Schools, clubs and market-stall sellers keep asking us for a hand press that makes square button badges and fridge magnets, so let's do one. I expect to sell 1,500 a year. It takes the 50 mm set: a tinplate shell 50 mm square with 5 mm corners, 0.2 thick, its 4 mm skirt already drawn; print and clear film 65.5 mm square with 5 mm corners, 0.2 thick together; and a plastic back 48 mm square, 1.5 thick, lower edge bevelled 0.8. Some backs carry a pin on the outside, within 30 mm square and 2.5 high. Squeezing the rim shut takes about 2 kN.

Volunteers will use it, often with no training. From laying the parts in to lifting the badge out, nobody should handle a half-made badge or change a setting. Hands should be clear of the ram while loading, and a finger must be able to lift the finished badge out. No more than 200 N of pull at the middle of the grip, and no power supply. It should make 100,000 badges with nothing more than grease and oil.

It gets carried to events and kept on a shelf, so 10 kg at most and no higher than 400 mm at rest. Apart from the handle, it should rest within 300 x 100 mm of table. It must stand loose on a table for a few badges and screw down to a bench for long runs. It lives indoors. We saw, turn, mill, grind, weld and do sheet metal ourselves, and have regular suppliers for laser cutting, castings, forgings, mouldings, springs, heat treatment and plating.

**Design reasoning**

## Two steps, one badge

The print must first be folded down round the shell. Then its margin and the shell's edge must be turned in under the back. These steps need different dies below, but the half-made badge can stay in one die above. So there is one ram, one upper die and two lower dies that change places.

The crimp sets the loads. To the 2,000 N at the rim I add 197 N from the crimp die's springs and 117 N from the ram's return springs: about 2.3 kN from the cams. Folding print and film is taken as 150 N, still to be tested.

## Frame, die change, drive and changeover

| Choice | Alternative | Why it loses | Chosen |
|---|---|---|---|
| Frame | One 16 mm column, 60 mm from the ram | 2,314 × 60 / 402 mm³ = 345 MPa in bending | Two 16 mm columns, 136.5 apart |
| Die change | Slide running front to back, dies 80 apart | Rests 155 mm deep against 100 allowed | Table turning half a turn about one column |
| Drive | Rack and pinion: 26.3 mm in 110° needs a 13.7 mm pinion radius | 2,314 × 13.7 / 192 = 165 N before friction, half as much again as the cams' 110 N and close to the 200 N limit | Eccentric cams on rollers |
| Upper-die changeover | Stiff spring holding the outer frame down | Must resist about 250 N in the first step; the crimp springs, 98 N at rest, would have to beat it | Plate switched by the turning table |

Two separate rams would also work, but the half-made badge would then be moved by hand.

The table is 195 x 75 x 10 mm. It turns on the centre column's 13.95 mm neck. A 6 mm pin under it runs in a groove in the base, whose ends stop it half a turn apart. The table always covers the groove; stops at its ends, against the other column, would close on fingers. A spring plunger in the base bears on a dimple's flank and keeps the pin against its stop.

Table and dies sweep 103 mm from the centre column's axis. With the columns 120 mm apart they would pass the other one only 9 mm clear. At 136.5 mm they pass it 25 mm clear, a finger's room.

## Leverage where the rim closes

Each cam is a 22 mm radius centred 16.5 mm from the pivot, rolling on a 13 mm roller. With a badge in the die the ram stops after 26.3 mm, at 110° of handle swing. There it moves 9.1 mm per radian, and the middle of the grip is 192 mm from the pivot. The pull is 2,314 × 9.1 / 192 = 110 N without friction. With friction I estimate 155 N.

Each roller carries about 1,180 N over 4.6 mm. Contact pressure is 0.418 × √(1,180 × 210,000 × (1/22 + 1/6.5) / 4.6) ≈ 1,370 MPa, so both cam edge and roller are hardened.

The crown is a 20 x 25 mm bar. At the pivot hole it sees 43 MPa, and 47 MPa at the guide hole on its longer side. The 75 x 15 mm base sees 2,314 × 60 × 76.5 / 136.5 / 2,813 = 28 MPa.

The return springs stand in seats 20 mm deep in the crown. On top of the crown, their bolt heads would reach 119 mm from the pivot and foul the handle's spacer, which sweeps at 112 mm. In the seats they reach 101 mm.

## An upper die that switches itself

The upper die is a fixed plug inside a sliding frame. Over the pickup die the frame must go down with the ram. Over the crimp die it must stop and let the plug push through.

Two pins on the frame decide this. Above them lies a plate, the shifter cage, with two holes. A post on the table travels round inside the cage's fork and swivels it 11°. That moves the holes 2 × 31.5 × sin 5.5° = 6.0 mm: the pins either pass through or meet plate. The user only swings the table.

## Folding, holding and closing the print

- **Fold.** The upper bore is 50.3 mm across the flats: shell plus two layers, less 0.1 mm to crease them. It opens to 51.2 mm at the corners, where the print gathers.
- **Hold.** The margins spring into a groove 0.6 mm deep and lift the shell with the ram.
- **Close.** A 1.5 mm bevel in the crimp die turns print and shell edge inwards. The rim is then squeezed on a ledge: 0.4 face, 1.5 back and 0.6 hem make 2.5 mm. Empty dies stop at 1.8 mm, so a badge always ends the stroke.
- **Pin backs.** A pocket 34 mm square and 3 mm deep in the crimp pedestal clears the pin.

## What each piece is made from

| Pieces | Material | Process and what it asks |
|---|---|---|
| Base, spacer | Mild steel S235 | Sawn flat bar, milled, drilled; stock sections |
| Crown, guide bar | C45 | Both from one 20 x 25 bright flat, milled and reamed |
| Die table | Aluminium 6061-T6 | Milled and anodised; rounded corners |
| Columns, post | 11SMnPb30 | Turned, threaded, plated; chamfered ends |
| Handle rod | 42CrMo4, quenched and tempered | Turned, threaded, plated; chamfered ends |
| Cam plates | C45 | Laser cut, then cam milled, hardened and honed; stock left on the cam |
| Shifter cage | C45 | Laser cut, milled, ground on both faces, chromed |
| Plug, upper frame, pedestals, lower frames | C45 | Milled, chromed; radii to suit cutters. Crimp bevel and ledge hardened |
| Guide pins, pivot pin, roller axle | 42CrMo4 | Turned, hardened, ground |
| Rollers | 100Cr6 | Turned, hardened, ground |
| Springs | Spring steel | Coiled, closed ends, zinc plated |
| Grip | TPE | Injection moulded in a two-part mould with a core; ribs square to the parting |

Screws, dowels, clips, PTFE-lined bushes, shoulder screws, plunger and feet are bought.

## Building it from sub-assemblies

1. Table: stop pin, dowels, pedestals, post, springs, then the lower frames, kept by set screws.
2. Upper die: mode and hanger pins into the frame, then the plug from below.
3. Head: guide pins, rollers, cage and upper die onto the guide bar; then the bushed crown, return springs and their bolts.
4. Base: feet and plunger, table, columns, then the head on the columns.
5. Cam plates onto the pivot pin first, which lines them up; then the handle is screwed between them.

## Check against the brief

| Target | Verdict |
|---|---|
| Takes the 50 mm set | Fits by size; fold, hold and crimp to be tested with real sets |
| No handling or setting between steps | Met by layout; the groove's hold, about 1 N against a 0.06 N shell, is an estimate to be tested |
| Hands clear while loading | Missed: the free die is 120 mm from the ram, and the raised die leaves only a 4 mm gap over the other, but there are 10 mm at the crimp frame's notch, up to 18 mm under the lower frames and 14 mm over the upper one. Fingers fit in there as the ram comes down, so a lifter under the badge must replace the notch and covers must close the last two gaps; both have to be worked out and add parts |
| Badge lifts out | Missed: a 20 mm notch in the crimp frame lets a finger reach the rim, but only about 0.7 mm of it stands above the recess floor. The lifter under the badge has to be worked out, then tested |
| 200 N for 2 kN, no power | 110 N before friction, about 155 N with it; to be tested |
| 100,000 badges | To be tested; the pickup springs are the shortest-lived, estimated at 170,000 |
| 10 kg | Met: about 9 kg, which leaves 1 kg for the lifter, the covers and a fold-out foot |
| 400 mm at rest | Met: about 360 mm |
| 300 x 100 mm | Met at rest: 298 x 75 mm. The turning table sweeps a 206 mm circle |
| Loose on a table | To be tested for a normal fold and crimp; by the sum below it stands the full 200 N as the rim closes, but not a hard jerk early in the swing |
| Screws to a bench | Met: four holes for 6 mm screws, which the table never covers |
| Lives indoors | Met: steel is plated or blackened, the table anodised; bare pins, rollers, spring bolts and clips get oil or grease |
| 1,500 a year | Not shown: the processes are ours or our suppliers', but the hours per press have to be worked out |

Loose, with its weight taken at mid-base, the press tips at about 88 N × 138.5 mm / 41 mm = 297 N as the rim closes, well above the full 200 N. The folding stroke is tighter: an estimated 35 N at the grip, against about 47 N to tip it as the fold begins. That is why the base is 298 mm long and 15 mm thick: at 267 x 12 mm the press would tip at 179 N in the crimp and 38 N in the fold. The price is about 0.7 kg more to carry. A hard jerk early in the swing can still tip it, and that stays open: a foot that folds out in use, past the end the handle comes down to, has to be worked out.

Other trade-offs:

- There is no height adjustment. The cams have 1.7 mm of lift left at the crimp, less the play in the pins.
- Pivot and rollers run steel on greased steel, without bushes.
- The aluminium table slides directly on the base and needs grease.
- A 200 N pull at the grip's outer end puts about 310 MPa in the handle's stud relief if the shoulder carries nothing. In 11SMnPb30 that would be close to yield, so the rod is of quenched and tempered 42CrMo4, which yields at about 750 MPa but is dearer to turn.
- The stop pin runs only 30 mm from the table's axis. An error or wear of 0.05 mm there puts a die 0.1 mm out, which is all the play the upper die's nose has in its recess. The groove is cut in soft S235, so before release it needs hardened ends, and the tolerances from pin to die must be added up.

The badge lifter, the finger covers, the fold-out foot and the groove's hardened ends aren't in the model below yet. I won't release it without all four.

design.py (build123d, millimetres) builds the pieces and their assembly, and ends with product, the parts list, where each made piece names the folder of its shop programs. Its other words: bodies: what moves as one, the first standing still; joins: how the copies of a body hold; joints: a tree, each at 0 in the pose drawn; holds_by: the pair that keeps a setting, or hand, or load; stops: copies that meet at the end of a range; followers: pushed along until they touch; springs: their two ends; order: each copy with the way it comes from, and how far; show: about six seconds of the product at work; pushed: stays until it is moved on; yearly: how many are made in a year; spec: the ratings, loads, sizes and flows of such a product.

FILE: design.py
"""Lever press for 50 mm square buttons and magnets, with a swivelling die table."""
from math import acos, asin, cos, degrees, radians, sin, sqrt, tan

from build123d import *


# Fits and standard holes
RUN, SLIDE, TIGHT = 0.04, 0.15, 0.03  # off a running pin, off a die block, onto a pressed pin
UNDERSIZE, OVERSIZE = 0.02, 0.02  # reamers for the pressed and the loose end of a dowel
EDGE, LEAD, PIN_EDGE, ROLLER_EDGE, ROD_EDGE = 0.5, 0.5, 0.3, 0.2, 1.2  # chamfers
SINK = 0.25  # countersunk heads lie under flush
PITCH = {5: 0.8, 6: 1, 8: 1.25, 12: 1.75}
CORE = {5: 4.2, 6: 5, 8: 6.8, 12: 10.2}
CLEAR = {5: 5.5, 6: 6.6, 8: 9}

# Frame
DIE_X = 60  # table pivot to die centre, and centre column to ram
COLUMN_X = 136.5  # centre column to end column; table and dies pass that one 25 clear, a finger's room
BASE_L, WIDTH, BASE_T, BASE_R = 298, 75, 15, 4  # long and heavy enough to stand loose
BENCH_M, BENCH_X, BENCH_Y = 6, 108, 25  # holes for screws into a bench, just outside the table's sweep
FOOT_D, FOOT_H, FOOT_SEAT_D, FOOT_SEAT_H, FOOT_X, FOOT_Y = 16, 3, 16.5, 2, 138.5, 27
COLUMN_D, DAYLIGHT, COLUMN_M, COLUMN_TAP = 16, 119, 8, 21
NECK_D, NECK_PLAY, SOCKET_H = 14, 0.05, 4  # the columns' necks stand in reamed sockets and line the crown up with the base
NECK_GAP = 0.3  # at each shoulder; the lower one keeps the table down
CROWN_L, BAR_W, BAR_H, BAR_R = 161.5, 20, 25, 5  # crown and guide bar are of one bright flat
HEAD_SEAT_D, HEAD_SEAT_H = 14, 9
SPRING_SEAT_D, SPRING_SEAT_H, BOLT_HOLE = 13, 20, 8.5
PIVOT_D, PIVOT_H = 6, 9.5
REST_D, REST_L, REST_ALONG = 5, 32, 15.5
BUSH_D, BUSH_L = 9, 10  # ISO 3547, one at each end of a guide hole

# Table
TABLE_T, TABLE_SIDE, TABLE_R = 10, 97.5, 5
STOP_D, STOP_L, STOP_R, TRACK_W, TRACK_H = 6, 14, 30, 6.4, 5  # a pin in a groove that the table always covers
DIE_M, DIE_TAP = 8, 14
DOWEL_D, DOWEL_L, DOWEL_HOLE, DIE_DOWEL_X = 4, 12, 7, 15  # two in each die block keep it square
POST_D, POST_L, POST_Y, POST_M, POST_TAP = 10, 87, 15, 5, 12  # behind the centre column
SLEEVE_D, SLEEVE_L, SLEEVE_SUNK, BALL_D, BALL_STROKE = 8, 9, 0.4, 6.5, 1.9  # spring plunger in the base
DETENT_X, DIMPLE_D, DIMPLE_Y = 90, 6, 0.4  # the ball stays on the flank and presses the stop pin to the groove's end
RAMP_D, RAMP_SLOPE = 8, 30  # where the table's back edge rides onto the ball

# Handle
LEAN = 49.3  # above the horizontal, at rest
CAM_R, THROW, PLATE_T, PLATE_L, PLATE_PLAY = 22, 16.5, 5, 128, 0.25
SPACER_T, SPACER_M, SPACER_PITCH = 16, 5, 26
PLATE_HOLE = 5.2  # close on the screws, which with the pivot pin keep the two cams in step
ROD_D, ROD_L, STUD_M, STUD_L, RELIEF_D, RELIEF_L = 22, 123, 12, 16, 9.4, 2.7
TOMMY_D, TOMMY_Z = 6, 100  # a bar through this hole tightens the rod
GRIP_D, GRIP_L, GRIP_BORE, GRIP_CAP = 34.5, 127, 21.4, 3.5  # stretched over the rod
GRIP_VENT_D, GRIP_VENT_X = 3, 6  # lets the air out as the rod goes in
FLANGE_D, FLANGE_T, FLARE_D = 48, 3, 42
GROOVES, GROOVE_START, GROOVE_PITCH, GROOVE_DEPTH, GROOVE_MOUTH, GROOVE_ROOT = 42, 11, 2.5, 1.2, 1.3, 0.8

# Ram
BAR_L, BOSS_D, BOSS_H, PLUG_DOWEL_X = 102, 30, 5.65, 9.5
GUIDE_X, GUIDE_D, GUIDE_L, SPIGOT_D, SPIGOT_L = 24, 7, 61, 6, 12
BOLT_X, BOLT_D, BOLT_L, BOLT_M, BOLT_THREAD, BOLT_SUNK = 41, 8, 100, 6, 11, 7  # ISO 7379
BOLT_HEAD_D, BOLT_HEAD_H = 13, 5.5
ROLLER_D, AXLE_DROP, PIN_L = 13, 7.5, 36
PIVOT_CLIP, AXLE_CLIP, CLIP_T, CLIP_GROOVE = (5, 11), (4, 9), 0.7, 0.75  # DIN 6799: groove, outside
PIVOT_FLOAT, AXLE_FLOAT = 0.4, 0.1  # under each clip: the plates are as rolled, the rollers ground
CAGE_T, CAGE_W, CAGE_TAIL, CAGE_FORK, CAGE_R = 5.5, 41, 45, 67, 3
FORK_ROOT, FORK_R, CAGE_HOLE, SKEW = 38.5, 6, 7, 5.5  # the cage swivels SKEW each way
MODE_X, MODE_D, MODE_L, MODE_GAP, MODE_HOLE, MODE_ROOM = 31.5, 6, 24, 1, 6.6, 9  # holes in the bar

# The 50 x 50 button set that the dies take
SHELL, SHELL_T, SKIRT = 50, 0.2, 4  # a tinplate cup, bought with its skirt already drawn
SHELL_R = 5
FILM = 0.2  # print and film together, cut 65.5 square
BACK_W, BACK_T = 48, 1.5  # a plastic back, its lower edge bevelled 0.8
LAYERS, HEM = SHELL_T + FILM, SHELL_T + 2 * FILM  # print and film go round the shell's edge and are tucked inside
PLEAT = 3 * FILM  # where they gather round the shell's corners

# Dies
FRAME_R, POCKET_R = 5, 4.5
PINCH, BACK_PLAY = 0.1, 0.4  # the upper bore creases print and film on the shell; the crimp bore centres the back
SHELL_PLAY = 0.6  # with SLIDE, leaves the shell loose on the pickup pedestal, also under a thick print
UPPER_BORE, PICKUP_BORE, CRIMP_BORE = SHELL + 2 * FILM - PINCH, SHELL - 2 * SHELL_T - SHELL_PLAY, BACK_W + BACK_PLAY
RELIEF_BORE, RELIEF_FROM, RELIEF_TO = SHELL + 2 * PLEAT, 16, 19  # the upper bore widens towards its corners, for the pleats
CATCH, CATCH_Z, CATCH_H, CATCH_SLOPE = 0.6, 4.5, 8, 30  # the folded margins spring into this groove and lift the shell
UPPER_H, NOSE, NOSE_H = 24, 65.8, 5
WIPE_R = 1  # the polished mouth that folds print and film
LEAD_IN = 1  # chamfers on the nose and on both recesses
PLUG_SLIDE, PLUG_M, PLUG_TAP, PLUG_SEAT_D, PLUG_SEAT_H = 14, 6, 10, 11, 11
DISH, DISH_H = 42, 0.6  # leaves a lip round the plug's face, over the hem
HANGER_X, HANGER_DROP, HANGER_D, HANGER_L, HANGER_SUNK = 14, 5, 5, 14, 0.3
SLOT_W, SLOT_DEPTH, ROOT_R = 6, 3, 0.5  # slots and pockets of the die blocks have round roots
RECESS, RECESS_H = 66, 3  # takes the print, and centres the nose
NEST, PEDESTAL_SUNK = 58, 3.5  # the shell sits over the pedestal, its skirt down in the nest
BEVEL = 1.5
LEDGE_DROP, PAD, PAD_H = 0.3, 40, 0.4  # the hem steps down from the bevel to the ledge and lifts the back off the pad
SQUEEZE = 0.7  # the empty die shuts so much closer than the button's rim, so the stroke ends on the rim
NOTCH_W, NOTCH_H, NOTCH_LAND = 20, 6, 0.5  # a finger reaches the finished button through the back wall
PICKUP_H, PICKUP_LIFT, CRIMP_H, CRIMP_LIFT = 24, 18, 30, 12
RIB_L, RIB_W, RIB_H, RIB_Y, RIB_R = 67, 11, 6, 31, 1
BACK_POCKET, BACK_POCKET_H = 34, 3  # room for the back's pin
VENT_D = 12
KEEPER_M, KEEPER_L, KEEPER_H, KEEPER_REACH = 5, 14, 5.5, 2.5  # set screws
DIE_SPRING_X, PICKUP_SPRING_Y, CRIMP_SPRING_Y, POCKET_D, DIE_SPRING_L = 31, 31, 17, 10, 34

# Heights at rest
BASE_Z = FOOT_H - FOOT_SEAT_H
DECK_Z = BASE_Z + BASE_T
TABLE_Z, CROWN_Z = DECK_Z + TABLE_T, DECK_Z + DAYLIGHT
PIVOT_Z, AXLE_Z = CROWN_Z + PIVOT_H, CROWN_Z - AXLE_DROP
CAGE_Z = CROWN_Z - BAR_H
NOSE_Z = CAGE_Z - PLUG_SLIDE - UPPER_H
PICKUP_Z, CRIMP_Z = TABLE_Z + PICKUP_LIFT, TABLE_Z + CRIMP_LIFT
PICKUP_PEDESTAL_H = PICKUP_LIFT + PICKUP_H - RECESS_H - PEDESTAL_SUNK
CRIMP_PEDESTAL_H = RIB_H + CRIMP_H - RECESS_H - BEVEL - LEDGE_DROP + PAD_H
SEAT_Z, BOLT_Z = CROWN_Z + BAR_H - SPRING_SEAT_H, CROWN_Z - BOLT_SUNK + BOLT_L
SLEEVE_Z = DECK_Z - SLEEVE_SUNK - SLEEVE_L
BALL_Z = DECK_Z + DIMPLE_D / 2 - DIMPLE_Y - BALL_D / sqrt(2)
BALL_IN = DECK_Z - BALL_D / 2 - BALL_Z  # from its seat in the dimple until it is flush with the base
PLUG_H = UPPER_H + BEVEL + LEDGE_DROP - (LAYERS + BACK_T + HEM - SQUEEZE)
SLOT_FOOT = PLUG_H - PLUG_SLIDE - HANGER_DROP - HANGER_D / 2
MODE_SUNK = MODE_L + MODE_GAP - PLUG_SLIDE

# Sizes that follow
COLUMNS = [(0, 0), (COLUMN_X, 0)]
SPACER_W = BAR_W + 2 * PLATE_PLAY
PIVOT_CLIP_Y, AXLE_CLIP_Y = (SPACER_W / 2 + PLATE_T + play for play in (PIVOT_FLOAT, AXLE_FLOAT))
COLUMN_L, FOOT_NECK, HEAD_NECK = DAYLIGHT + 2 * SOCKET_H, SOCKET_H + TABLE_T + NECK_GAP, SOCKET_H + NECK_GAP
RAMP_X, RAMP_H = sqrt(DETENT_X**2 - (WIDTH / 2)**2), RAMP_D / 2 * tan(radians(RAMP_SLOPE))
NEST_H = PEDESTAL_SUNK + SKIRT
NOTCH_Y = CRIMP_BORE / 2 + BEVEL + NOTCH_LAND + NOTCH_W / 2
TABLE_DOWELS = [(x + dx, 0) for x in (-DIE_X, DIE_X) for dx in (-DIE_DOWEL_X, DIE_DOWEL_X)]
REST_X, REST_H, _ = Vector(REST_ALONG, THROW - CAM_R - REST_D / 2).rotate(Axis.Z, LEAN)
FORK_W = 2 * (POST_Y * cos(radians(SKEW)) - DIE_X * sin(radians(SKEW))) + POST_D
CAGE_PLAY = degrees(asin((FORK_W - COLUMN_D) / 2 / DIE_X)) - SKEW  # until a prong meets the column
CRIMP_TRAVEL = CRIMP_LIFT - RIB_H
STROKE = NOSE_Z - (CRIMP_Z + CRIMP_H - RECESS_H) + PLUG_SLIDE + CRIMP_TRAVEL
PICKUP_STROKE = CAGE_Z - PLUG_H - TABLE_Z - PICKUP_PEDESTAL_H - LAYERS

# Springs: wire, outside, active coils, free length, fitted length
RETURN_SPRING = 1.3, 11.5, 18, 100, BOLT_Z - SEAT_Z
PICKUP_SPRING = 0.9, 9.5, 9, 39, DIE_SPRING_L
CRIMP_SPRING = 1.2, 9.5, 9, 40, DIE_SPRING_L  # hold while the print is turned in, and yield before the shell's edge folds

# Outlines, counter-clockwise: x, y, corner radius
PRONG = [(CAGE_TAIL, CAGE_W / 2, CAGE_R), (-CAGE_FORK, CAGE_W / 2, CAGE_R), (-CAGE_FORK, FORK_W / 2, 1),
         (-FORK_ROOT, FORK_W / 2, FORK_R)]
CAGE_OUTLINE = PRONG + [(x, -y, r) for x, y, r in reversed(PRONG)]
RUN_OUT = [(UPPER_BORE / 2, RELIEF_FROM, SHELL_R), (RELIEF_BORE / 2, RELIEF_TO, SHELL_R)]
CORNER = RUN_OUT + [(RELIEF_BORE / 2, RELIEF_BORE / 2, SHELL_R + PLEAT)] + [(y, x, r) for x, y, r in reversed(RUN_OUT)]
HALF_BORE = CORNER + [(-x, y, r) for x, y, r in reversed(CORNER)]
UPPER_OUTLINE = HALF_BORE + [(x, -y, r) for x, y, r in reversed(HALF_BORE)]

ON_FLOOR = (Align.CENTER, Align.CENTER, Align.MIN)
HANGING = (Align.CENTER, Align.CENTER, Align.MAX)


def swing(drop):
    """Handle angle at which the cams have pushed the ram down by drop."""
    s = PIVOT_Z - AXLE_Z + drop
    return 180 - LEAN - degrees(acos((s**2 + THROW**2 - (CAM_R + ROLLER_D / 2)**2) / (2 * s * THROW)))


def pair(x, centre=0):
    return [(centre - x, 0), (centre + x, 0)]


def corners(x, y):
    return [(-x, -y), (x, -y), (x, y), (-x, y)]


def under(z=0):
    """A face that looks down, with x kept."""
    return Plane(origin=(0, 0, z), x_dir=(1, 0, 0), z_dir=(0, 0, -1))


def front_and_back(width):
    return [Plane.XZ.offset(width / 2), Plane.XZ.rotated((0, 0, 180)).offset(width / 2)]


def block(length, width, radius, z, height, mode=Mode.ADD):
    with BuildSketch(Plane.XY.offset(z)) as plan:
        RectangleRounded(length, width, radius)
    extrude(plan.sketch, height, mode=mode)


def die_r(size):
    """Bores and blocks have their corners about the same centres as the shell, so that every gap is even all round."""
    return SHELL_R + (size - SHELL) / 2


def die_block(size, z, height, mode=Mode.ADD):
    block(size, size, die_r(size), z, height, mode)


def rounded(outline):
    with BuildSketch() as plan:
        Polygon(*[p[:2] for p in outline], align=None)
        for x, y, r in outline:
            fillet(plan.vertices().sort_by_distance((x, y, 0))[0], r)
    return plan.sketch


def bore(d, depth):
    Cylinder(d / 2, depth, align=HANGING, mode=Mode.SUBTRACT)


def tapped(m, depth):
    bore(m, depth)
    bore(CORE[m], depth + 2 * PITCH[m])


def countersunk(m):
    CounterSinkHole(CLEAR[m] / 2, 1.12 * m + SINK, counter_sink_angle=90)


def rim(part, end):
    """The outer edges of the lowest (0) or highest (-1) face."""
    return part.faces().sort_by(Axis.Z)[end].outer_wire().edges()


def mouth(part, level):
    """The edges of the opening in a level face, counted from below."""
    return part.faces().filter_by(Plane.XY).sort_by(Axis.Z)[level].inner_wires()[0].edges()


def slot(length):
    with BuildPart() as cut:
        with BuildSketch():
            SlotOverall(length, SLOT_W, rotation=90)
        extrude(amount=-SLOT_DEPTH)
        fillet(rim(cut, 0), ROOT_R)
    return cut.part


def stop_track():
    """Its round ends stop the table's pin half a turn apart."""
    r, short = TRACK_W / 2, degrees((TRACK_W - STOP_D) / 2 / STOP_R)
    with BuildSketch(Plane.XY.offset(BASE_T)) as plan:
        with BuildLine():
            CenterArc((0, 0), STOP_R + r, 90 + short, 180 - 2 * short)
            CenterArc(Vector(STOP_R, 0).rotate(Axis.Z, -90 - short), r, -90 - short, 180)
            CenterArc((0, 0), STOP_R - r, 90 + short, 180 - 2 * short)
            CenterArc(Vector(STOP_R, 0).rotate(Axis.Z, 90 + short), r, short - 90, 180)
        make_face()
    extrude(plan.sketch, -TRACK_H, mode=Mode.SUBTRACT)


def make_base():
    with BuildPart() as base:
        block(BASE_L, WIDTH, BASE_R, 0, BASE_T)
        with Locations(under()):
            with Locations(*COLUMNS):
                countersunk(COLUMN_M)
            with Locations(*corners(FOOT_X, FOOT_Y)):
                bore(FOOT_SEAT_D, FOOT_SEAT_H)
        with Locations((0, 0, BASE_T)):
            with Locations(*COLUMNS):
                bore(NECK_D, SOCKET_H)
            with Locations(*corners(BENCH_X, BENCH_Y)):
                countersunk(BENCH_M)
            with Locations((DETENT_X, 0)):
                bore(SLEEVE_D, SLEEVE_L + SLEEVE_SUNK)
        stop_track()
    return base.part


def make_column():
    with BuildPart() as column:
        Cylinder((NECK_D - NECK_PLAY) / 2, COLUMN_L, align=ON_FLOOR)
        with Locations((0, 0, FOOT_NECK)):
            Cylinder(COLUMN_D / 2, COLUMN_L - FOOT_NECK - HEAD_NECK, align=ON_FLOOR)
        chamfer(rim(column, 0) + rim(column, -1), LEAD)
        with Locations(under(), Plane.XY.offset(COLUMN_L)):
            tapped(COLUMN_M, COLUMN_TAP)
    return column.part


def make_crown():
    """Guides the ram, seats its springs and carries the handle. The origin is under the pivot."""
    columns = [(x - DIE_X, y) for x, y in COLUMNS]
    with BuildPart() as crown:
        with BuildSketch(), Locations((COLUMN_X / 2 - DIE_X, 0)):
            RectangleRounded(CROWN_L, BAR_W, BAR_R)
        extrude(amount=BAR_H)
        with Locations((0, 0, BAR_H)):
            with Locations(*columns):
                CounterBoreHole(CLEAR[COLUMN_M] / 2, HEAD_SEAT_D / 2, HEAD_SEAT_H)
            with Locations(*pair(BOLT_X)):
                CounterBoreHole(BOLT_HOLE / 2, SPRING_SEAT_D / 2, SPRING_SEAT_H)
            with Locations(*pair(GUIDE_X)):
                Hole(BUSH_D / 2)
        with Locations(under()), Locations(*columns):
            bore(NECK_D, SOCKET_H)
        with Locations(Plane.XZ):
            with Locations((0, PIVOT_H)):
                Hole(PIVOT_D / 2)
            with Locations((REST_X, PIVOT_H + REST_H)):
                Hole((REST_D - UNDERSIZE) / 2)
    return crown.part


def make_die_table():
    """Its stop pin runs in the base's groove, from end to end in half a turn."""
    with BuildPart() as table:
        block(2 * TABLE_SIDE, WIDTH, TABLE_R, 0, TABLE_T)
        Hole(NECK_D / 2)
        with Locations((0, -STOP_R)):
            Hole((STOP_D - UNDERSIZE) / 2)
        with Locations(*TABLE_DOWELS):
            Hole((DOWEL_D - UNDERSIZE) / 2)
        with Locations(under()):
            with Locations(*pair(DIE_X)):
                countersunk(DIE_M)
            with Locations((0, -POST_Y)):
                countersunk(POST_M)
        with Locations((0, -DIMPLE_Y)), Locations(*pair(DETENT_X)):
            Cone(DIMPLE_D / 2, 0, DIMPLE_D / 2, align=ON_FLOOR, mode=Mode.SUBTRACT)
        with Locations((0, WIDTH / 2)), Locations(*pair(RAMP_X)):
            Cone(RAMP_D / 2, 0, RAMP_H, align=ON_FLOOR, mode=Mode.SUBTRACT)
    return table.part


def make_shifter_post():
    with BuildPart() as post:
        Cylinder(POST_D / 2, POST_L, align=ON_FLOOR)
        chamfer(rim(post, 0) + rim(post, -1), LEAD)
        with Locations(under()):
            tapped(POST_M, POST_TAP)
    return post.part


def make_cam_plate():
    """The origin is the pivot; x runs along the handle."""
    with BuildPart() as plate:
        with BuildSketch():
            with Locations((0, THROW)):
                Circle(CAM_R)
                Rectangle(PLATE_L, 2 * CAM_R, align=(Align.MIN, Align.CENTER))
            Circle(PIVOT_D / 2, mode=Mode.SUBTRACT)
            with Locations((PLATE_L - SPACER_T / 2, THROW)), GridLocations(0, SPACER_PITCH, 1, 2):
                Circle(PLATE_HOLE / 2, mode=Mode.SUBTRACT)
        extrude(amount=PLATE_T)
    return plate.part


def make_spacer_block():
    with BuildPart() as spacer:
        Box(2 * CAM_R, SPACER_W, SPACER_T, align=ON_FLOOR)
        Hole(STUD_M / 2)
        with Locations(Plane.XZ), Locations((0, SPACER_T / 2)), Locations(*pair(SPACER_PITCH / 2)):
            Hole(SPACER_M / 2)
    return spacer.part


def make_handle_rod():
    with BuildPart() as rod:
        Cylinder(ROD_D / 2, ROD_L, align=ON_FLOOR)
        Cylinder(RELIEF_D / 2, RELIEF_L, align=HANGING)
        with Locations((0, 0, -RELIEF_L)):
            Cylinder(STUD_M / 2, STUD_L - RELIEF_L, align=HANGING)
        chamfer(rim(rod, 0) + rim(rod, -1), ROD_EDGE)
        with Locations(Plane.XZ), Locations((0, TOMMY_Z)):
            Hole(TOMMY_D / 2)
    return rod.part


def make_grip():
    r, last = GRIP_D / 2, GROOVE_START + (GROOVES - 1) * GROOVE_PITCH
    with BuildPart() as grip:
        with BuildSketch(Plane.XZ) as section:
            with BuildLine():
                Polyline((0, GRIP_L), (0, GRIP_L - GRIP_CAP), (GRIP_BORE / 2, GRIP_L - GRIP_CAP), (GRIP_BORE / 2, 0),
                         (FLANGE_D / 2, 0), (FLANGE_D / 2, FLANGE_T))
                TangentArc((r, GROOVE_START - 1), (FLANGE_D / 2, FLANGE_T), tangent=(0, -1))
                Line((r, GROOVE_START - 1), (r, last + 1))
                TangentArc((r, last + 1), (FLARE_D / 2 + 1.5, GRIP_L - 1.5), tangent=(0, 1))
                TangentArc((0, GRIP_L), (FLARE_D / 2 + 1.5, GRIP_L - 1.5), tangent=(1, 0))
            make_face()
            fillet(section.vertices().sort_by_distance((FLARE_D / 2, GRIP_L, 0))[0], 3)
            fillet(section.vertices().group_by(Axis.X)[-1], 1.2)
            with Locations(*[(r, GROOVE_START + i * GROOVE_PITCH) for i in range(GROOVES)]):
                Polygon((0, GROOVE_MOUTH / 2), (-GROOVE_DEPTH, GROOVE_ROOT / 2), (-GROOVE_DEPTH, -GROOVE_ROOT / 2),
                        (0, -GROOVE_MOUTH / 2), align=None, mode=Mode.SUBTRACT)
        revolve(axis=Axis.Z)
        with Locations((GRIP_VENT_X, 0, GRIP_L)):
            Hole(GRIP_VENT_D / 2)
    return grip.part

def clipped_pin(clip, y):
    with BuildPart() as pin:
        Cylinder((PIVOT_D - RUN) / 2, PIN_L)
        chamfer(pin.edges().filter_by(GeomType.CIRCLE), PIN_EDGE)
        with BuildSketch(Plane.XZ), Locations((clip[0] / 2, 0)), GridLocations(0, 2 * y + CLIP_GROOVE, 1, 2):
            Rectangle(PIVOT_D, CLIP_GROOVE, align=(Align.MIN, Align.CENTER))
        revolve(axis=Axis.Z, mode=Mode.SUBTRACT)
    return pin.part


def make_pivot_pin():
    return clipped_pin(PIVOT_CLIP, PIVOT_CLIP_Y)


def make_roller_axle():
    return clipped_pin(AXLE_CLIP, AXLE_CLIP_Y)


def make_roller():
    with BuildPart() as roller:
        Cylinder(ROLLER_D / 2, PLATE_T, align=ON_FLOOR)
        chamfer(roller.edges().filter_by(GeomType.CIRCLE), ROLLER_EDGE)
        Hole(PIVOT_D / 2)
    return roller.part

def make_guide_bar():
    with BuildPart() as bar:
        with BuildSketch():
            Circle((BOSS_D - SLIDE) / 2)
            Rectangle(BAR_L, BAR_W, mode=Mode.INTERSECT)
        extrude(amount=BOSS_H)
        block(BAR_L, BAR_W, BAR_R, BOSS_H, BAR_H - BOSS_H)
        with Locations((0, 0, BAR_H)):
            with Locations(*pair(BOLT_X)):
                CounterBoreHole(BOLT_M / 2, BOLT_HOLE / 2, BOLT_SUNK)
            with Locations(*pair(GUIDE_X)):
                Hole(SPIGOT_D / 2)
        with Locations(under(BOSS_H)), Locations(*pair(MODE_X)):
            bore(MODE_HOLE, MODE_ROOM)
        with Locations(under()):
            tapped(PLUG_M, PLUG_TAP)
            with Locations(*pair(PLUG_DOWEL_X)):
                bore(DOWEL_D - UNDERSIZE, DOWEL_HOLE)
        with Locations(Plane.XZ), Locations((0, BAR_H - AXLE_DROP)):
            Hole(PIVOT_D / 2)
    return bar.part


def make_guide_pin():
    with BuildPart() as pin:
        Cylinder((GUIDE_D - RUN) / 2, GUIDE_L, align=ON_FLOOR)
        Cylinder((SPIGOT_D + TIGHT) / 2, SPIGOT_L, align=HANGING)
        chamfer(rim(pin, 0) + rim(pin, -1), LEAD)
    return pin.part


def make_shifter_cage():
    """The post swings its fork, so that the mode pins meet solid plate or pass through."""
    with BuildPart() as cage:
        extrude(rounded(CAGE_OUTLINE), CAGE_T)
        Hole(BOSS_D / 2)
        with PolarLocations(MODE_X, 2, SKEW):
            Hole(CAGE_HOLE / 2)
    return cage.part


def make_plug():
    size = UPPER_BORE - SLIDE
    with BuildPart() as plug:
        die_block(size, 0, PLUG_H)
        block(DISH, DISH, POCKET_R, 0, DISH_H, Mode.SUBTRACT)
        fillet(plug.faces().filter_by(Plane.XY).sort_by(Axis.Z)[1].edges(), ROOT_R)
        with Locations(under()):
            CounterBoreHole(CLEAR[PLUG_M] / 2, PLUG_SEAT_D / 2, PLUG_SEAT_H)
        with Locations((0, 0, PLUG_H)), Locations(*pair(PLUG_DOWEL_X)):
            bore(DOWEL_D + OVERSIZE, DOWEL_HOLE)
        with Locations(*front_and_back(size)), Locations((0, SLOT_FOOT + PLUG_H)), Locations(*pair(HANGER_X)):
            add(slot(2 * PLUG_H), mode=Mode.SUBTRACT)
    return plug.part


def catch_groove():
    """The margins stand on its lower slope, until the plug pushes them out over it."""
    with BuildPart() as cut:
        die_block(UPPER_BORE + 2 * CATCH, CATCH_Z, CATCH_H)
        extrude(cut.faces().filter_by(Plane.XY), 2 * CATCH, taper=CATCH_SLOPE)
    return cut.part


def make_upper_frame():
    """Folds print and film down round the shell, catches their margins, and carries all three to the crimp die."""
    with BuildPart() as frame:
        block(WIDTH, WIDTH, FRAME_R, NOSE_H, UPPER_H - NOSE_H)
        chamfer(rim(frame, 0) + rim(frame, -1), EDGE)
        block(NOSE, NOSE, POCKET_R, 0, NOSE_H)
        chamfer(rim(frame, 0), LEAD_IN)
        extrude(rounded(UPPER_OUTLINE), UPPER_H, mode=Mode.SUBTRACT)
        fillet(mouth(frame, 0), WIPE_R)
        add(catch_groove(), mode=Mode.SUBTRACT)
        with Locations((0, 0, UPPER_H)), Locations(*pair(MODE_X)):
            bore(MODE_D - UNDERSIZE, MODE_SUNK)
        with Locations(Plane.XZ), Locations((0, UPPER_H - HANGER_DROP)), Locations(*pair(HANGER_X)):
            Hole((HANGER_D - UNDERSIZE) / 2)
    return frame.part


def pedestal(size, height, lift):
    """The closed ends of its two slots stop the rising frame."""
    with BuildPart() as post:
        die_block(size, 0, height)
        with Locations(under()):
            bore(DIE_M, DIE_TAP)
            with Locations(*pair(DIE_DOWEL_X)):
                bore(DOWEL_D + OVERSIZE, DOWEL_HOLE)
        with Locations(*front_and_back(size)):
            add(slot(2 * (lift + KEEPER_H) + KEEPER_M), mode=Mode.SUBTRACT)
    return post.part


def vent(z):
    with Locations((0, 0, z)):
        CounterSinkHole(CORE[DIE_M] / 2, VENT_D / 2, counter_sink_angle=90)


def make_pickup_pedestal():
    """Fits loosely inside the shell, so that it lets the shell go."""
    with BuildPart() as post:
        add(pedestal(PICKUP_BORE - SLIDE, PICKUP_PEDESTAL_H, PICKUP_LIFT))
        chamfer(rim(post, -1), EDGE)
        vent(PICKUP_PEDESTAL_H)
    return post.part


def make_crimp_pedestal():
    """The back lies on the pad and overhangs the ledge."""
    ledge, floor = CRIMP_PEDESTAL_H - PAD_H, CRIMP_PEDESTAL_H - BACK_POCKET_H
    with BuildPart() as post:
        add(pedestal(CRIMP_BORE - SLIDE, ledge, CRIMP_LIFT))
        block(PAD, PAD, POCKET_R, ledge, 2 * ROOT_R)
        fillet(mouth(post, -2), ROOT_R)
        split(bisect_by=Plane.XY.offset(CRIMP_PEDESTAL_H), keep=Keep.BOTTOM)
        block(BACK_POCKET, BACK_POCKET, POCKET_R, floor, BACK_POCKET_H, Mode.SUBTRACT)
        fillet(post.faces().filter_by(Plane.XY).sort_by(Axis.Z)[-3].edges(), ROOT_R)
        vent(floor)
    return post.part


def lower_frame(opening, height, lift, spring_y):
    with BuildPart() as frame:
        block(WIDTH, WIDTH, FRAME_R, 0, height)
        chamfer(rim(frame, 0) + rim(frame, -1), EDGE)
        die_block(opening, 0, height, Mode.SUBTRACT)
        block(RECESS, RECESS, POCKET_R, height - RECESS_H, RECESS_H, Mode.SUBTRACT)
        chamfer(mouth(frame, -1), LEAD_IN)
        with Locations(under()), Locations(*corners(DIE_SPRING_X, spring_y)):
            bore(POCKET_D, DIE_SPRING_L - lift)
        with Locations(Plane.XZ), Locations((0, KEEPER_H)):
            Hole(KEEPER_M / 2)
    return frame.part


def make_pickup_frame():
    with BuildPart() as frame:
        add(lower_frame(PICKUP_BORE, PICKUP_H, PICKUP_LIFT, PICKUP_SPRING_Y))
        die_block(NEST, PICKUP_H - RECESS_H - NEST_H, NEST_H, Mode.SUBTRACT)
    return frame.part


def make_crimp_frame():
    """Once its ribs stand on the table, its bevel folds the shell's edge under the back."""
    with BuildPart() as frame:
        add(lower_frame(CRIMP_BORE, CRIMP_H, CRIMP_LIFT, CRIMP_SPRING_Y))
        chamfer(mouth(frame, -2), BEVEL)
        with BuildSketch(Plane.XY.offset(CRIMP_H)), Locations((0, WIDTH / 2)):
            SlotCenterToCenter(WIDTH - 2 * NOTCH_Y, NOTCH_W, rotation=90)
        extrude(amount=-NOTCH_H, mode=Mode.SUBTRACT)
        with BuildSketch(), GridLocations(0, 2 * RIB_Y, 1, 2):
            RectangleRounded(RIB_L, RIB_W, RIB_R)
        extrude(amount=-RIB_H)
    return frame.part


def coil(wire, outside, coils, free, fitted):
    with BuildPart() as spring:
        Cylinder(outside / 2, fitted, align=ON_FLOOR)
        Hole(outside / 2 - wire)
    return spring.part


def make_return_spring():
    return coil(*RETURN_SPRING)


def make_pickup_spring():
    return coil(*PICKUP_SPRING)


def make_crimp_spring():
    return coil(*CRIMP_SPRING)


# Bought parts
def socket(z, key, depth):
    with BuildSketch(Plane.XY.offset(z)) as plan:
        RegularPolygon(key / 2, 6, major_radius=False)
    extrude(plan.sketch, -depth, mode=Mode.SUBTRACT)


def cap_screw(m, length):
    head, key = {5: (8.5, 4), 6: (10, 5), 8: (13, 6)}[m]
    with BuildPart() as screw:
        Cylinder(head / 2, m, align=ON_FLOOR)
        Cylinder(m / 2, length, align=HANGING)
        chamfer(rim(screw, 0) + rim(screw, -1), m / 10)
        socket(m, key, 0.55 * m)
    return screw.part


def flat_screw(m, length):
    with BuildPart() as screw:
        Cone(m / 2, 1.12 * m, 0.62 * m, align=HANGING)
        Cylinder(m / 2, length, align=HANGING)
        chamfer(rim(screw, 0), m / 10)
        socket(0, {5: 3, 8: 5}[m], 0.44 * m)
    return screw.part


def set_screw():
    with BuildPart() as screw:
        Cylinder(KEEPER_M / 2, KEEPER_L, align=HANGING)
        chamfer(rim(screw, 0), 0.6)
        socket(0, KEEPER_M / 2, 3)
    return screw.part


def shoulder_screw():
    with BuildPart() as screw:
        Cylinder(BOLT_HEAD_D / 2, BOLT_HEAD_H, align=ON_FLOOR)
        Cylinder(BOLT_D / 2, BOLT_L, align=HANGING)
        Cylinder(BOLT_M / 2, BOLT_L + BOLT_THREAD, align=HANGING)
        chamfer(rim(screw, 0) + rim(screw, -1), LEAD)
        socket(BOLT_HEAD_H, 4, 3.3)
    return screw.part


def dowel(d, length):
    with BuildPart() as pin:
        Cylinder(d / 2, length, align=ON_FLOOR)
        chamfer(pin.edges().filter_by(GeomType.CIRCLE), d / 10)
    return pin.part


def e_clip(groove, outside):
    with BuildPart() as clip:
        with BuildSketch():
            Circle(outside / 2)
            Circle(groove / 2, mode=Mode.SUBTRACT)
            Rectangle(outside, 0.82 * groove, align=(Align.MIN, Align.CENTER), mode=Mode.SUBTRACT)
        extrude(amount=CLIP_T)
    return clip.part


def guide_bush():
    with BuildPart() as bush:
        Cylinder((BUSH_D + TIGHT) / 2, BUSH_L, align=ON_FLOOR)
        chamfer(bush.edges().filter_by(GeomType.CIRCLE), PIN_EDGE)
        Hole(GUIDE_D / 2)
    return bush.part


def plunger_sleeve():
    """Its rolled lip keeps the ball in; the spring lies inside."""
    room, top = (BALL_D + SLIDE) / 2, SLEEVE_L + BALL_STROKE - BALL_D / 2
    with BuildPart() as sleeve:
        Cylinder((SLEEVE_D + TIGHT) / 2, SLEEVE_L, align=ON_FLOOR)
        chamfer(rim(sleeve, 0), LEAD)
        with Locations((0, 0, top)):
            Sphere(room, mode=Mode.SUBTRACT)
            bore(2 * room, top - LEAD)
    return sleeve.part


def rubber_foot():
    with BuildPart() as foot:
        Cone(0.42 * FOOT_D, FOOT_D / 2, FOOT_H, align=HANGING)
    return foot.part


PICKUP_SPRINGS = [(x - DIE_X, y) for x, y in corners(DIE_SPRING_X, PICKUP_SPRING_Y)]
CRIMP_SPRINGS = [(x + DIE_X, y) for x, y in corners(DIE_SPRING_X, CRIMP_SPRING_Y)]

if __name__ == "__main__":
    def sides(x, y, z):
        """Places at the front and the back, z pointing outwards."""
        return [Pos(x, -y, z) * Rot(90, 0, 0), Pos(x, y, z) * Rot(-90, 0, 0)]

    FLIP = Rot(180, 0, 0)
    handle = Pos(DIE_X, 0, PIVOT_Z) * Rot(90, 0, 0) * Rot(0, 0, LEAN)
    rod = handle * Pos(PLATE_L, THROW, 0) * Rot(0, 90, 0) * Rot(0, 0, 90)
    plate_screws = [handle * Pos(PLATE_L - SPACER_T / 2, THROW + y, 0) * side * Pos(0, 0, SPACER_W / 2 + PLATE_T)
                    for side in (Rot(), FLIP) for y, _ in pair(SPACER_PITCH / 2)]
    keepers = (sides(-DIE_X, PICKUP_BORE / 2 - KEEPER_REACH + KEEPER_L, PICKUP_Z + KEEPER_H)
               + sides(DIE_X, CRIMP_BORE / 2 - KEEPER_REACH + KEEPER_L, CRIMP_Z + KEEPER_H))
    hangers = [p for x, _ in pair(HANGER_X, DIE_X)
               for p in sides(x, WIDTH / 2 - HANGER_SUNK - HANGER_L, NOSE_Z + UPPER_H - HANGER_DROP)]
    assembly = Compound(children=[
        Pos(0, 0, BASE_Z) * make_base(),  # Base-1
        *[Pos(x, y, FOOT_H) * rubber_foot() for x, y in corners(FOOT_X, FOOT_Y)],  # Foot
        *[Pos(x, y, DECK_Z - SOCKET_H) * make_column() for x, y in COLUMNS],  # Column
        *[Pos(x, y, BASE_Z + SINK) * FLIP * flat_screw(COLUMN_M, 25) for x, y in COLUMNS],  # Base screw
        Pos(DIE_X, 0, CROWN_Z) * make_crown(),  # Crown-1
        *[Pos(x, y, CROWN_Z + BAR_H - HEAD_SEAT_H) * cap_screw(COLUMN_M, 30) for x, y in COLUMNS],  # Crown screw
        *[Pos(x, y, CROWN_Z + z) * guide_bush() for z in (0, BAR_H - BUSH_L) for x, y in pair(GUIDE_X, DIE_X)],  # Guide bush
        Pos(DIE_X + REST_X, REST_L / 2, PIVOT_Z + REST_H) * Rot(90, 0, 0) * dowel(REST_D, REST_L),  # Rest pin-1
        Pos(DIE_X, 0, PIVOT_Z) * Rot(90, 0, 0) * make_pivot_pin(),  # Pivot pin-1
        *[p * Rot(0, 0, 180) * e_clip(*PIVOT_CLIP) for p in sides(DIE_X, PIVOT_CLIP_Y, PIVOT_Z)],  # Pivot clip
        Pos(DETENT_X, 0, SLEEVE_Z) * plunger_sleeve(),  # Detent sleeve-1
        Pos(DETENT_X, 0, BALL_Z) * Sphere(BALL_D / 2),  # Detent ball-1
        Pos(0, 0, DECK_Z) * make_die_table(),  # Die table-1
        Pos(0, -STOP_R, TABLE_Z - STOP_L) * dowel(STOP_D, STOP_L),  # Stop pin-1
        Pos(0, POST_Y, TABLE_Z) * make_shifter_post(),  # Shifter post-1
        Pos(0, POST_Y, DECK_Z + SINK) * FLIP * flat_screw(POST_M, 20),  # Post screw-1
        Pos(-DIE_X, 0, TABLE_Z) * make_pickup_pedestal(),  # Pickup pedestal-1
        Pos(DIE_X, 0, TABLE_Z) * make_crimp_pedestal(),  # Crimp pedestal-1
        *[Pos(x, y, DECK_Z + SINK) * FLIP * flat_screw(DIE_M, 20) for x, y in pair(DIE_X)],  # Die screw
        *[Pos(x, y, TABLE_Z - DOWEL_L / 2) * dowel(DOWEL_D, DOWEL_L) for x, y in TABLE_DOWELS],  # Dowel
        Pos(-DIE_X, 0, PICKUP_Z) * make_pickup_frame(),  # Pickup frame-1
        Pos(DIE_X, 0, CRIMP_Z) * make_crimp_frame(),  # Crimp frame-1
        *[Pos(x, y, TABLE_Z) * make_pickup_spring() for x, y in PICKUP_SPRINGS],  # Pickup spring
        *[Pos(x, y, TABLE_Z) * make_crimp_spring() for x, y in CRIMP_SPRINGS],  # Crimp spring
        *[p * set_screw() for p in keepers],  # Keeper screw
        Pos(DIE_X, 0, CAGE_Z) * make_guide_bar(),  # Guide bar-1
        *[Pos(x, y, CROWN_Z) * make_guide_pin() for x, y in pair(GUIDE_X, DIE_X)],  # Guide pin
        *[Pos(x, y, BOLT_Z) * shoulder_screw() for x, y in pair(BOLT_X, DIE_X)],  # Spring bolt
        *[Pos(x, y, SEAT_Z) * make_return_spring() for x, y in pair(BOLT_X, DIE_X)],  # Return spring
        Pos(DIE_X, 0, AXLE_Z) * Rot(90, 0, 0) * make_roller_axle(),  # Roller axle-1
        *[p * make_roller() for p in sides(DIE_X, SPACER_W / 2, AXLE_Z)],  # Roller
        *[p * e_clip(*AXLE_CLIP) for p in sides(DIE_X, AXLE_CLIP_Y, AXLE_Z)],  # Axle clip
        Pos(DIE_X, 0, CAGE_Z) * Rot(0, 0, -SKEW) * make_shifter_cage(),  # Shifter cage-1
        Pos(DIE_X, 0, CAGE_Z - PLUG_H) * make_plug(),  # Plug-1
        *[Pos(x, y, CAGE_Z - DOWEL_L / 2) * dowel(DOWEL_D, DOWEL_L) for x, y in pair(PLUG_DOWEL_X, DIE_X)],  # Dowel
        Pos(DIE_X, 0, CAGE_Z - PLUG_H + PLUG_SEAT_H) * FLIP * cap_screw(PLUG_M, 20),  # Plug screw-1
        Pos(DIE_X, 0, NOSE_Z) * make_upper_frame(),  # Upper frame-1
        *[Pos(x, y, CAGE_Z - MODE_GAP - MODE_L) * dowel(MODE_D, MODE_L) for x, y in pair(MODE_X, DIE_X)],  # Mode pin
        *[p * dowel(HANGER_D, HANGER_L) for p in hangers],  # Hanger pin
        *[handle * Pos(0, 0, z) * make_cam_plate() for z in (SPACER_W / 2, -SPACER_W / 2 - PLATE_T)],  # Cam plate
        rod * Pos(0, 0, -SPACER_T) * make_spacer_block(),  # Spacer block-1
        *[p * cap_screw(SPACER_M, 12) for p in plate_screws],  # Plate screw
        rod * make_handle_rod(),  # Handle rod-1
        rod * make_grip(),  # Grip-1
    ])


def copies(name, *numbers):
    return [f"{name}-{n}" for n in numbers]


def made(name, material, finish, **more):
    return {name: {"folder": name.lower().replace(" ", "_"), "material": material, "finish": finish, **more}}


def thread(m, male, start, end):
    return [{"male": male, "d": m, "pitch": PITCH[m], "from": [0, 0, start], "to": [0, 0, end]}]


def put(names, way=None, travel=None):
    return {"put": names, "from": way, "travel": travel} if way else {"put": names}


def slide(name, on, low, high, at):
    return {"name": name, "type": "slide", "on": on, "moves": name, "at": at, "axis": UP, "range": [low, high]}


UP, DOWN, FRONT, BACK, LEFT, RIGHT = [0, 0, 1], [0, 0, -1], [0, -1, 0], [0, 1, 0], [-1, 0, 0], [1, 0, 0]
ALONG = [cos(radians(LEAN)), 0, sin(radians(LEAN))]
MILD, FREE_CUTTING, C45, ALLOY = "mild steel S235", "free-cutting steel 11SMnPb30", "steel C45", "alloy steel 42CrMo4"
BLACK = "blackened steel"
PLUNGER = "press-in spring plunger 8 x 9, acetal ball 6.5, 12 to 20 N"

product = {
    "name": "Square button press, 50 x 50",
    "yearly": 1500,

    "pieces": {
        **made("Base", MILD, BLACK),
        **made("Column", FREE_CUTTING, "chrome"),
        **made("Crown", C45, BLACK),
        **made("Die table", "aluminium 6061-T6", "#e0b41c anodised"),
        **made("Shifter post", FREE_CUTTING, "chrome"),
        **made("Cam plate", C45, BLACK),
        **made("Spacer block", MILD, "zinc steel", threads=thread(STUD_M, False, SPACER_T, 0)),
        **made("Handle rod", ALLOY, "zinc steel", threads=thread(STUD_M, True, -RELIEF_L, -STUD_L)),
        **made("Grip", "TPE", "#ee3a24 plastic"),
        **made("Pivot pin", ALLOY, "steel"),
        **made("Roller axle", ALLOY, "steel"),
        **made("Roller", "bearing steel 100Cr6", "steel"),
        **made("Guide bar", C45, "chrome"),
        **made("Guide pin", ALLOY, "steel"),
        **made("Shifter cage", C45, "chrome"),
        **made("Plug", C45, "chrome"),
        **made("Upper frame", C45, "chrome"),
        **made("Pickup pedestal", C45, "chrome"),
        **made("Crimp pedestal", C45, "chrome"),
        **made("Pickup frame", C45, "chrome"),
        **made("Crimp frame", C45, "chrome"),
        **made("Return spring", "spring steel", "zinc steel"),
        **made("Pickup spring", "spring steel", "zinc steel"),
        **made("Crimp spring", "spring steel", "zinc steel"),
        "Base screw": {"bought": "ISO10642 M8x25"},
        "Crown screw": {"bought": "ISO4762 M8x30", "finish": BLACK},
        "Die screw": {"bought": "ISO10642 M8x20"},
        "Post screw": {"bought": "ISO10642 M5x20"},
        "Plug screw": {"bought": "ISO4762 M6x20"},
        "Plate screw": {"bought": "ISO4762 M5x12", "finish": BLACK},
        "Keeper screw": {"bought": "ISO4026 M5x14", "finish": "#9c5560 paint"},  # black screws under red locking compound
        "Spring bolt": {"bought": "shoulder screw ISO 7379 8 x 100, M6", "material": "steel", "finish": "steel", "grams": 47,
                        "threads": thread(BOLT_M, True, -BOLT_L, -BOLT_L - BOLT_THREAD)},
        "Rest pin": {"bought": "hardened dowel pin ISO 8734 5 x 32", "material": "steel", "finish": "steel", "grams": 5},
        "Mode pin": {"bought": "hardened dowel pin ISO 8734 6 x 24", "material": "steel", "finish": "steel", "grams": 5},
        "Hanger pin": {"bought": "ISO2338 5x14"},
        "Stop pin": {"bought": "hardened dowel pin ISO 8734 6 x 14", "material": "steel", "finish": "steel", "grams": 3},
        "Dowel": {"bought": "ISO2338 4x12"},
        "Pivot clip": {"bought": "DIN6799 5", "finish": "steel"},
        "Axle clip": {"bought": "DIN6799 4", "finish": "steel"},
        "Guide bush": {"bought": "dry-running wrapped bush ISO 3547 7 x 9 x 10, PTFE-lined bronze", "material": "bronze",
                       "finish": "bronze", "grams": 2},
        "Detent sleeve": {"bought": PLUNGER, "material": "stainless steel", "finish": "steel", "grams": 1.5},
        "Detent ball": {"bought": PLUNGER, "material": "acetal (POM)", "finish": "white plastic", "grams": 0.2},
        "Foot": {"bought": "FOOT 16x3"},
    },
    "bodies": {  # each spring spans two bodies and is listed in neither; the die springs turn with the table
        "frame": ["Base-1"],
        "table": ["Die table-1", "Stop pin-1", "Shifter post-1", "Post screw-1", "Pickup pedestal-1", "Crimp pedestal-1",
                  *copies("Die screw", 1, 2), *copies("Dowel", 1, 2, 3, 4)],
        "detent": ["Detent ball-1"],
        "pickup frame": ["Pickup frame-1", *copies("Keeper screw", 1, 2)],
        "crimp frame": ["Crimp frame-1", *copies("Keeper screw", 3, 4)],
        "handle": [*copies("Cam plate", 1, 2), "Spacer block-1", *copies("Plate screw", 1, 2, 3, 4), "Handle rod-1", "Grip-1"],
        "ram": ["Guide bar-1", *copies("Guide pin", 1, 2), *copies("Spring bolt", 1, 2), "Roller axle-1",
                *copies("Axle clip", 1, 2), "Plug-1", *copies("Dowel", 5, 6), "Plug screw-1"],
        "front roller": ["Roller-1"],
        "back roller": ["Roller-2"],
        "cage": ["Shifter cage-1"],
        "upper frame": ["Upper frame-1", *copies("Mode pin", 1, 2), *copies("Hanger pin", 1, 2, 3, 4)],
    },
    "joins": [
        ["Rest pin-1", "Crown-1", "press"], ["Grip-1", "Handle rod-1", "press"], ["Detent sleeve-1", "Base-1", "press"],
        *[[bush, "Crown-1", "press"] for bush in copies("Guide bush", 1, 2, 3, 4)],
        *[[foot, "Base-1", "glue"] for foot in copies("Foot", 1, 2, 3, 4)],
        *[[pin, "Die table-1", "press"] for pin in ["Stop pin-1", *copies("Dowel", 1, 2, 3, 4)]],
        *[[pin, "Guide bar-1", "press"] for pin in copies("Guide pin", 1, 2) + copies("Dowel", 5, 6)],
        *[[pin, "Upper frame-1", "press"] for pin in copies("Mode pin", 1, 2) + copies("Hanger pin", 1, 2, 3, 4)],
        ["Handle rod-1", "Spacer block-1", "glue"], ["Post screw-1", "Shifter post-1", "glue"],
        *[[screw, "Guide bar-1", "glue"] for screw in ["Plug screw-1", *copies("Spring bolt", 1, 2)]],
        *[[screw, "Pickup frame-1", "glue"] for screw in copies("Keeper screw", 1, 2)],
        *[[screw, "Crimp frame-1", "glue"] for screw in copies("Keeper screw", 3, 4)],
    ],
    "joints": [
        # the handle's range is that over the crimp die; over the pickup die the plug stops it sooner
        {"name": "handle", "type": "hinge", "on": "frame", "moves": "handle", "at": [DIE_X, 0, PIVOT_Z], "axis": FRONT,
         "range": [0, swing(STROKE)], "holds_by": "hand"},
        {"name": "table", "type": "hinge", "on": "frame", "moves": "table", "at": [0, 0, DECK_Z], "axis": UP,
         "range": [-180, 0], "holds_by": ["Detent ball-1", "Die table-1"]},
        slide("detent", "frame", BALL_IN, BALL_IN - SLEEVE_SUNK + BALL_STROKE, [DETENT_X, 0, BALL_Z]),
        slide("ram", "frame", -STROKE, 0, [DIE_X, 0, CROWN_Z]),
        *[{"name": name, "type": "hinge", "on": "ram", "moves": name, "at": [DIE_X, 0, AXLE_Z], "axis": FRONT}
          for name in ("front roller", "back roller")],
        # the cage also floats 0.15 on its boss, which adds as much to the plug's slide and the stroke
        {"name": "cage", "type": "hinge", "on": "ram", "moves": "cage", "at": [DIE_X, 0, CAGE_Z], "axis": UP,
         "range": [-CAGE_PLAY, 2 * SKEW + CAGE_PLAY]},
        slide("upper frame", "ram", 0, PLUG_SLIDE, [DIE_X, 0, NOSE_Z]),
        slide("crimp frame", "table", -CRIMP_TRAVEL, 0, [DIE_X, 0, CRIMP_Z]),
        slide("pickup frame", "table", -PICKUP_LIFT, 0, [-DIE_X, 0, PICKUP_Z]),
    ],
    "stops": [
        {"joint": "handle", "at": 0, "between": ["Cam plate-1", "Rest pin-1"]},
        # these two end the handle's swing over an empty crimp die; a button ends it SQUEEZE sooner
        {"joint": "crimp frame", "at": -CRIMP_TRAVEL, "between": ["Crimp frame-1", "Die table-1"]},
        {"joint": "upper frame", "at": PLUG_SLIDE, "between": ["Upper frame-1", "Shifter cage-1"]},
        {"joint": "table", "at": 0, "between": ["Stop pin-1", "Base-1"]},
        {"joint": "table", "at": -180, "between": ["Stop pin-1", "Base-1"]},
    ],
    "followers": [
        {"joint": "ram", "between": ["Roller-1", "Cam plate-1"], "toward": 1},
        {"joint": "cage", "between": ["Shifter cage-1", "Shifter post-1"], "pushed": True},
        # on the pickup die the upper frame first rises by MODE_GAP, until its pins meet the cage
        {"joint": "upper frame", "between": ["Upper frame-1", "Crimp frame-1"], "toward": -1},
        # with a button in the die, the shell's edge pushes the crimp frame down
        {"joint": "crimp frame", "between": ["Crimp frame-1", "Upper frame-1"], "toward": 1},
        {"joint": "pickup frame", "between": ["Pickup frame-1", "Upper frame-1"], "toward": 1},
        {"joint": "detent", "between": ["Detent ball-1", "Die table-1"], "toward": 1},
    ],
    "springs": [
        *[{"copy": f"Return spring-{n}", "from": ["frame", [x, y, SEAT_Z]], "to": ["ram", [x, y, BOLT_Z]]}
          for n, (x, y) in enumerate(pair(BOLT_X, DIE_X), 1)],
        *[{"copy": f"{die} spring-{n}", "from": ["table", [x, y, TABLE_Z]], "to": [f"{die.lower()} frame", [x, y, TABLE_Z + DIE_SPRING_L]]}
          for die, places in (("Pickup", PICKUP_SPRINGS), ("Crimp", CRIMP_SPRINGS)) for n, (x, y) in enumerate(places, 1)],
    ],
    "order": [
        {"group": "table", "steps": [
            put(["Die table-1"]), put(["Stop pin-1"], DOWN, 15), put(copies("Dowel", 1, 2, 3, 4), UP, 15),
            put(["Pickup pedestal-1", "Crimp pedestal-1", "Shifter post-1"], UP, 15),
            put([*copies("Die screw", 1, 2), "Post screw-1"], DOWN, 25),
            put(copies("Pickup spring", 1, 2, 3, 4) + copies("Crimp spring", 1, 2, 3, 4), UP, 40),
            put(["Pickup frame-1", "Crimp frame-1"], UP, 40),
            put(copies("Keeper screw", 1, 3), FRONT, 20), put(copies("Keeper screw", 2, 4), BACK, 20)]},
        {"group": "upper die", "steps": [
            put(["Upper frame-1"]), put(copies("Mode pin", 1, 2), UP, 15),
            put(copies("Hanger pin", 1, 3), FRONT, 20), put(copies("Hanger pin", 2, 4), BACK, 20), put(["Plug-1"], DOWN, 45)]},
        {"group": "crown", "steps": [
            put(["Crown-1"]), put(["Rest pin-1"], FRONT, 35),
            put(copies("Guide bush", 1, 2), DOWN, 15), put(copies("Guide bush", 3, 4), UP, 15)]},
        {"group": "head", "steps": [
            put(["Guide bar-1"]), put(copies("Guide pin", 1, 2), UP, 20), put(copies("Dowel", 5, 6), DOWN, 10),
            put(["Roller axle-1"], FRONT, 35), put(["Roller-1"], FRONT, 10), put(["Roller-2"], BACK, 10),
            put(copies("Axle clip", 1, 2), LEFT, 10), put(["Shifter cage-1"], DOWN, 15),
            put(["@upper die"], DOWN, 15), put(["Plug screw-1"], DOWN, 50), put(["@crown"], UP, 65),
            put(copies("Return spring", 1, 2), UP, 30), put(copies("Spring bolt", 1, 2), UP, 115)]},
        {"group": "lever", "steps": [put(["Spacer block-1"]), put(["Handle rod-1"], ALONG, 20), put(["Grip-1"], ALONG, 130)]},
        put(["Base-1"]), put(copies("Foot", 1, 2, 3, 4), DOWN, 5),
        put(["Detent sleeve-1", "Detent ball-1"], UP, 15), put(["@table"], UP, 20),
        put(copies("Column", 1, 2), UP, 105), put(copies("Base screw", 1, 2), DOWN, 35),
        put(["@head"], UP, 70), put(copies("Crown screw", 1, 2), UP, 45),
        # the plates go on the pivot pin first, which lines them up before their screws are tightened
        put(["Pivot pin-1"], FRONT, 40), put(["Cam plate-1"], FRONT, 15), put(["Cam plate-2"], BACK, 15),
        put(copies("Pivot clip", 1, 2), RIGHT, 10), put(["@lever"], ALONG, 25),
        put(copies("Plate screw", 1, 2), FRONT, 15), put(copies("Plate screw", 3, 4), BACK, 15),
    ],
    "spec": {
        "size": [None, WIDTH, 360], "grams": 9000,
        "work": [{"drive": "handle", "by": "arm", "out": "ram", "travel": STROKE, "newtons": 2000}],
        "loads": [{"joint": "handle", "newtons": 200}],
    },
    "show": [
        {"move": {"table": -180}, "seconds": 1.2},
        {"move": {"handle": swing(PICKUP_STROKE)}, "seconds": 1},
        {"move": {"handle": 0}, "seconds": 0.8},
        {"move": {"table": 0}, "seconds": 1.2},
        {"move": {"handle": swing(STROKE)}, "seconds": 1.2},
        {"move": {"handle": 0}, "seconds": 0.8},
    ],
}
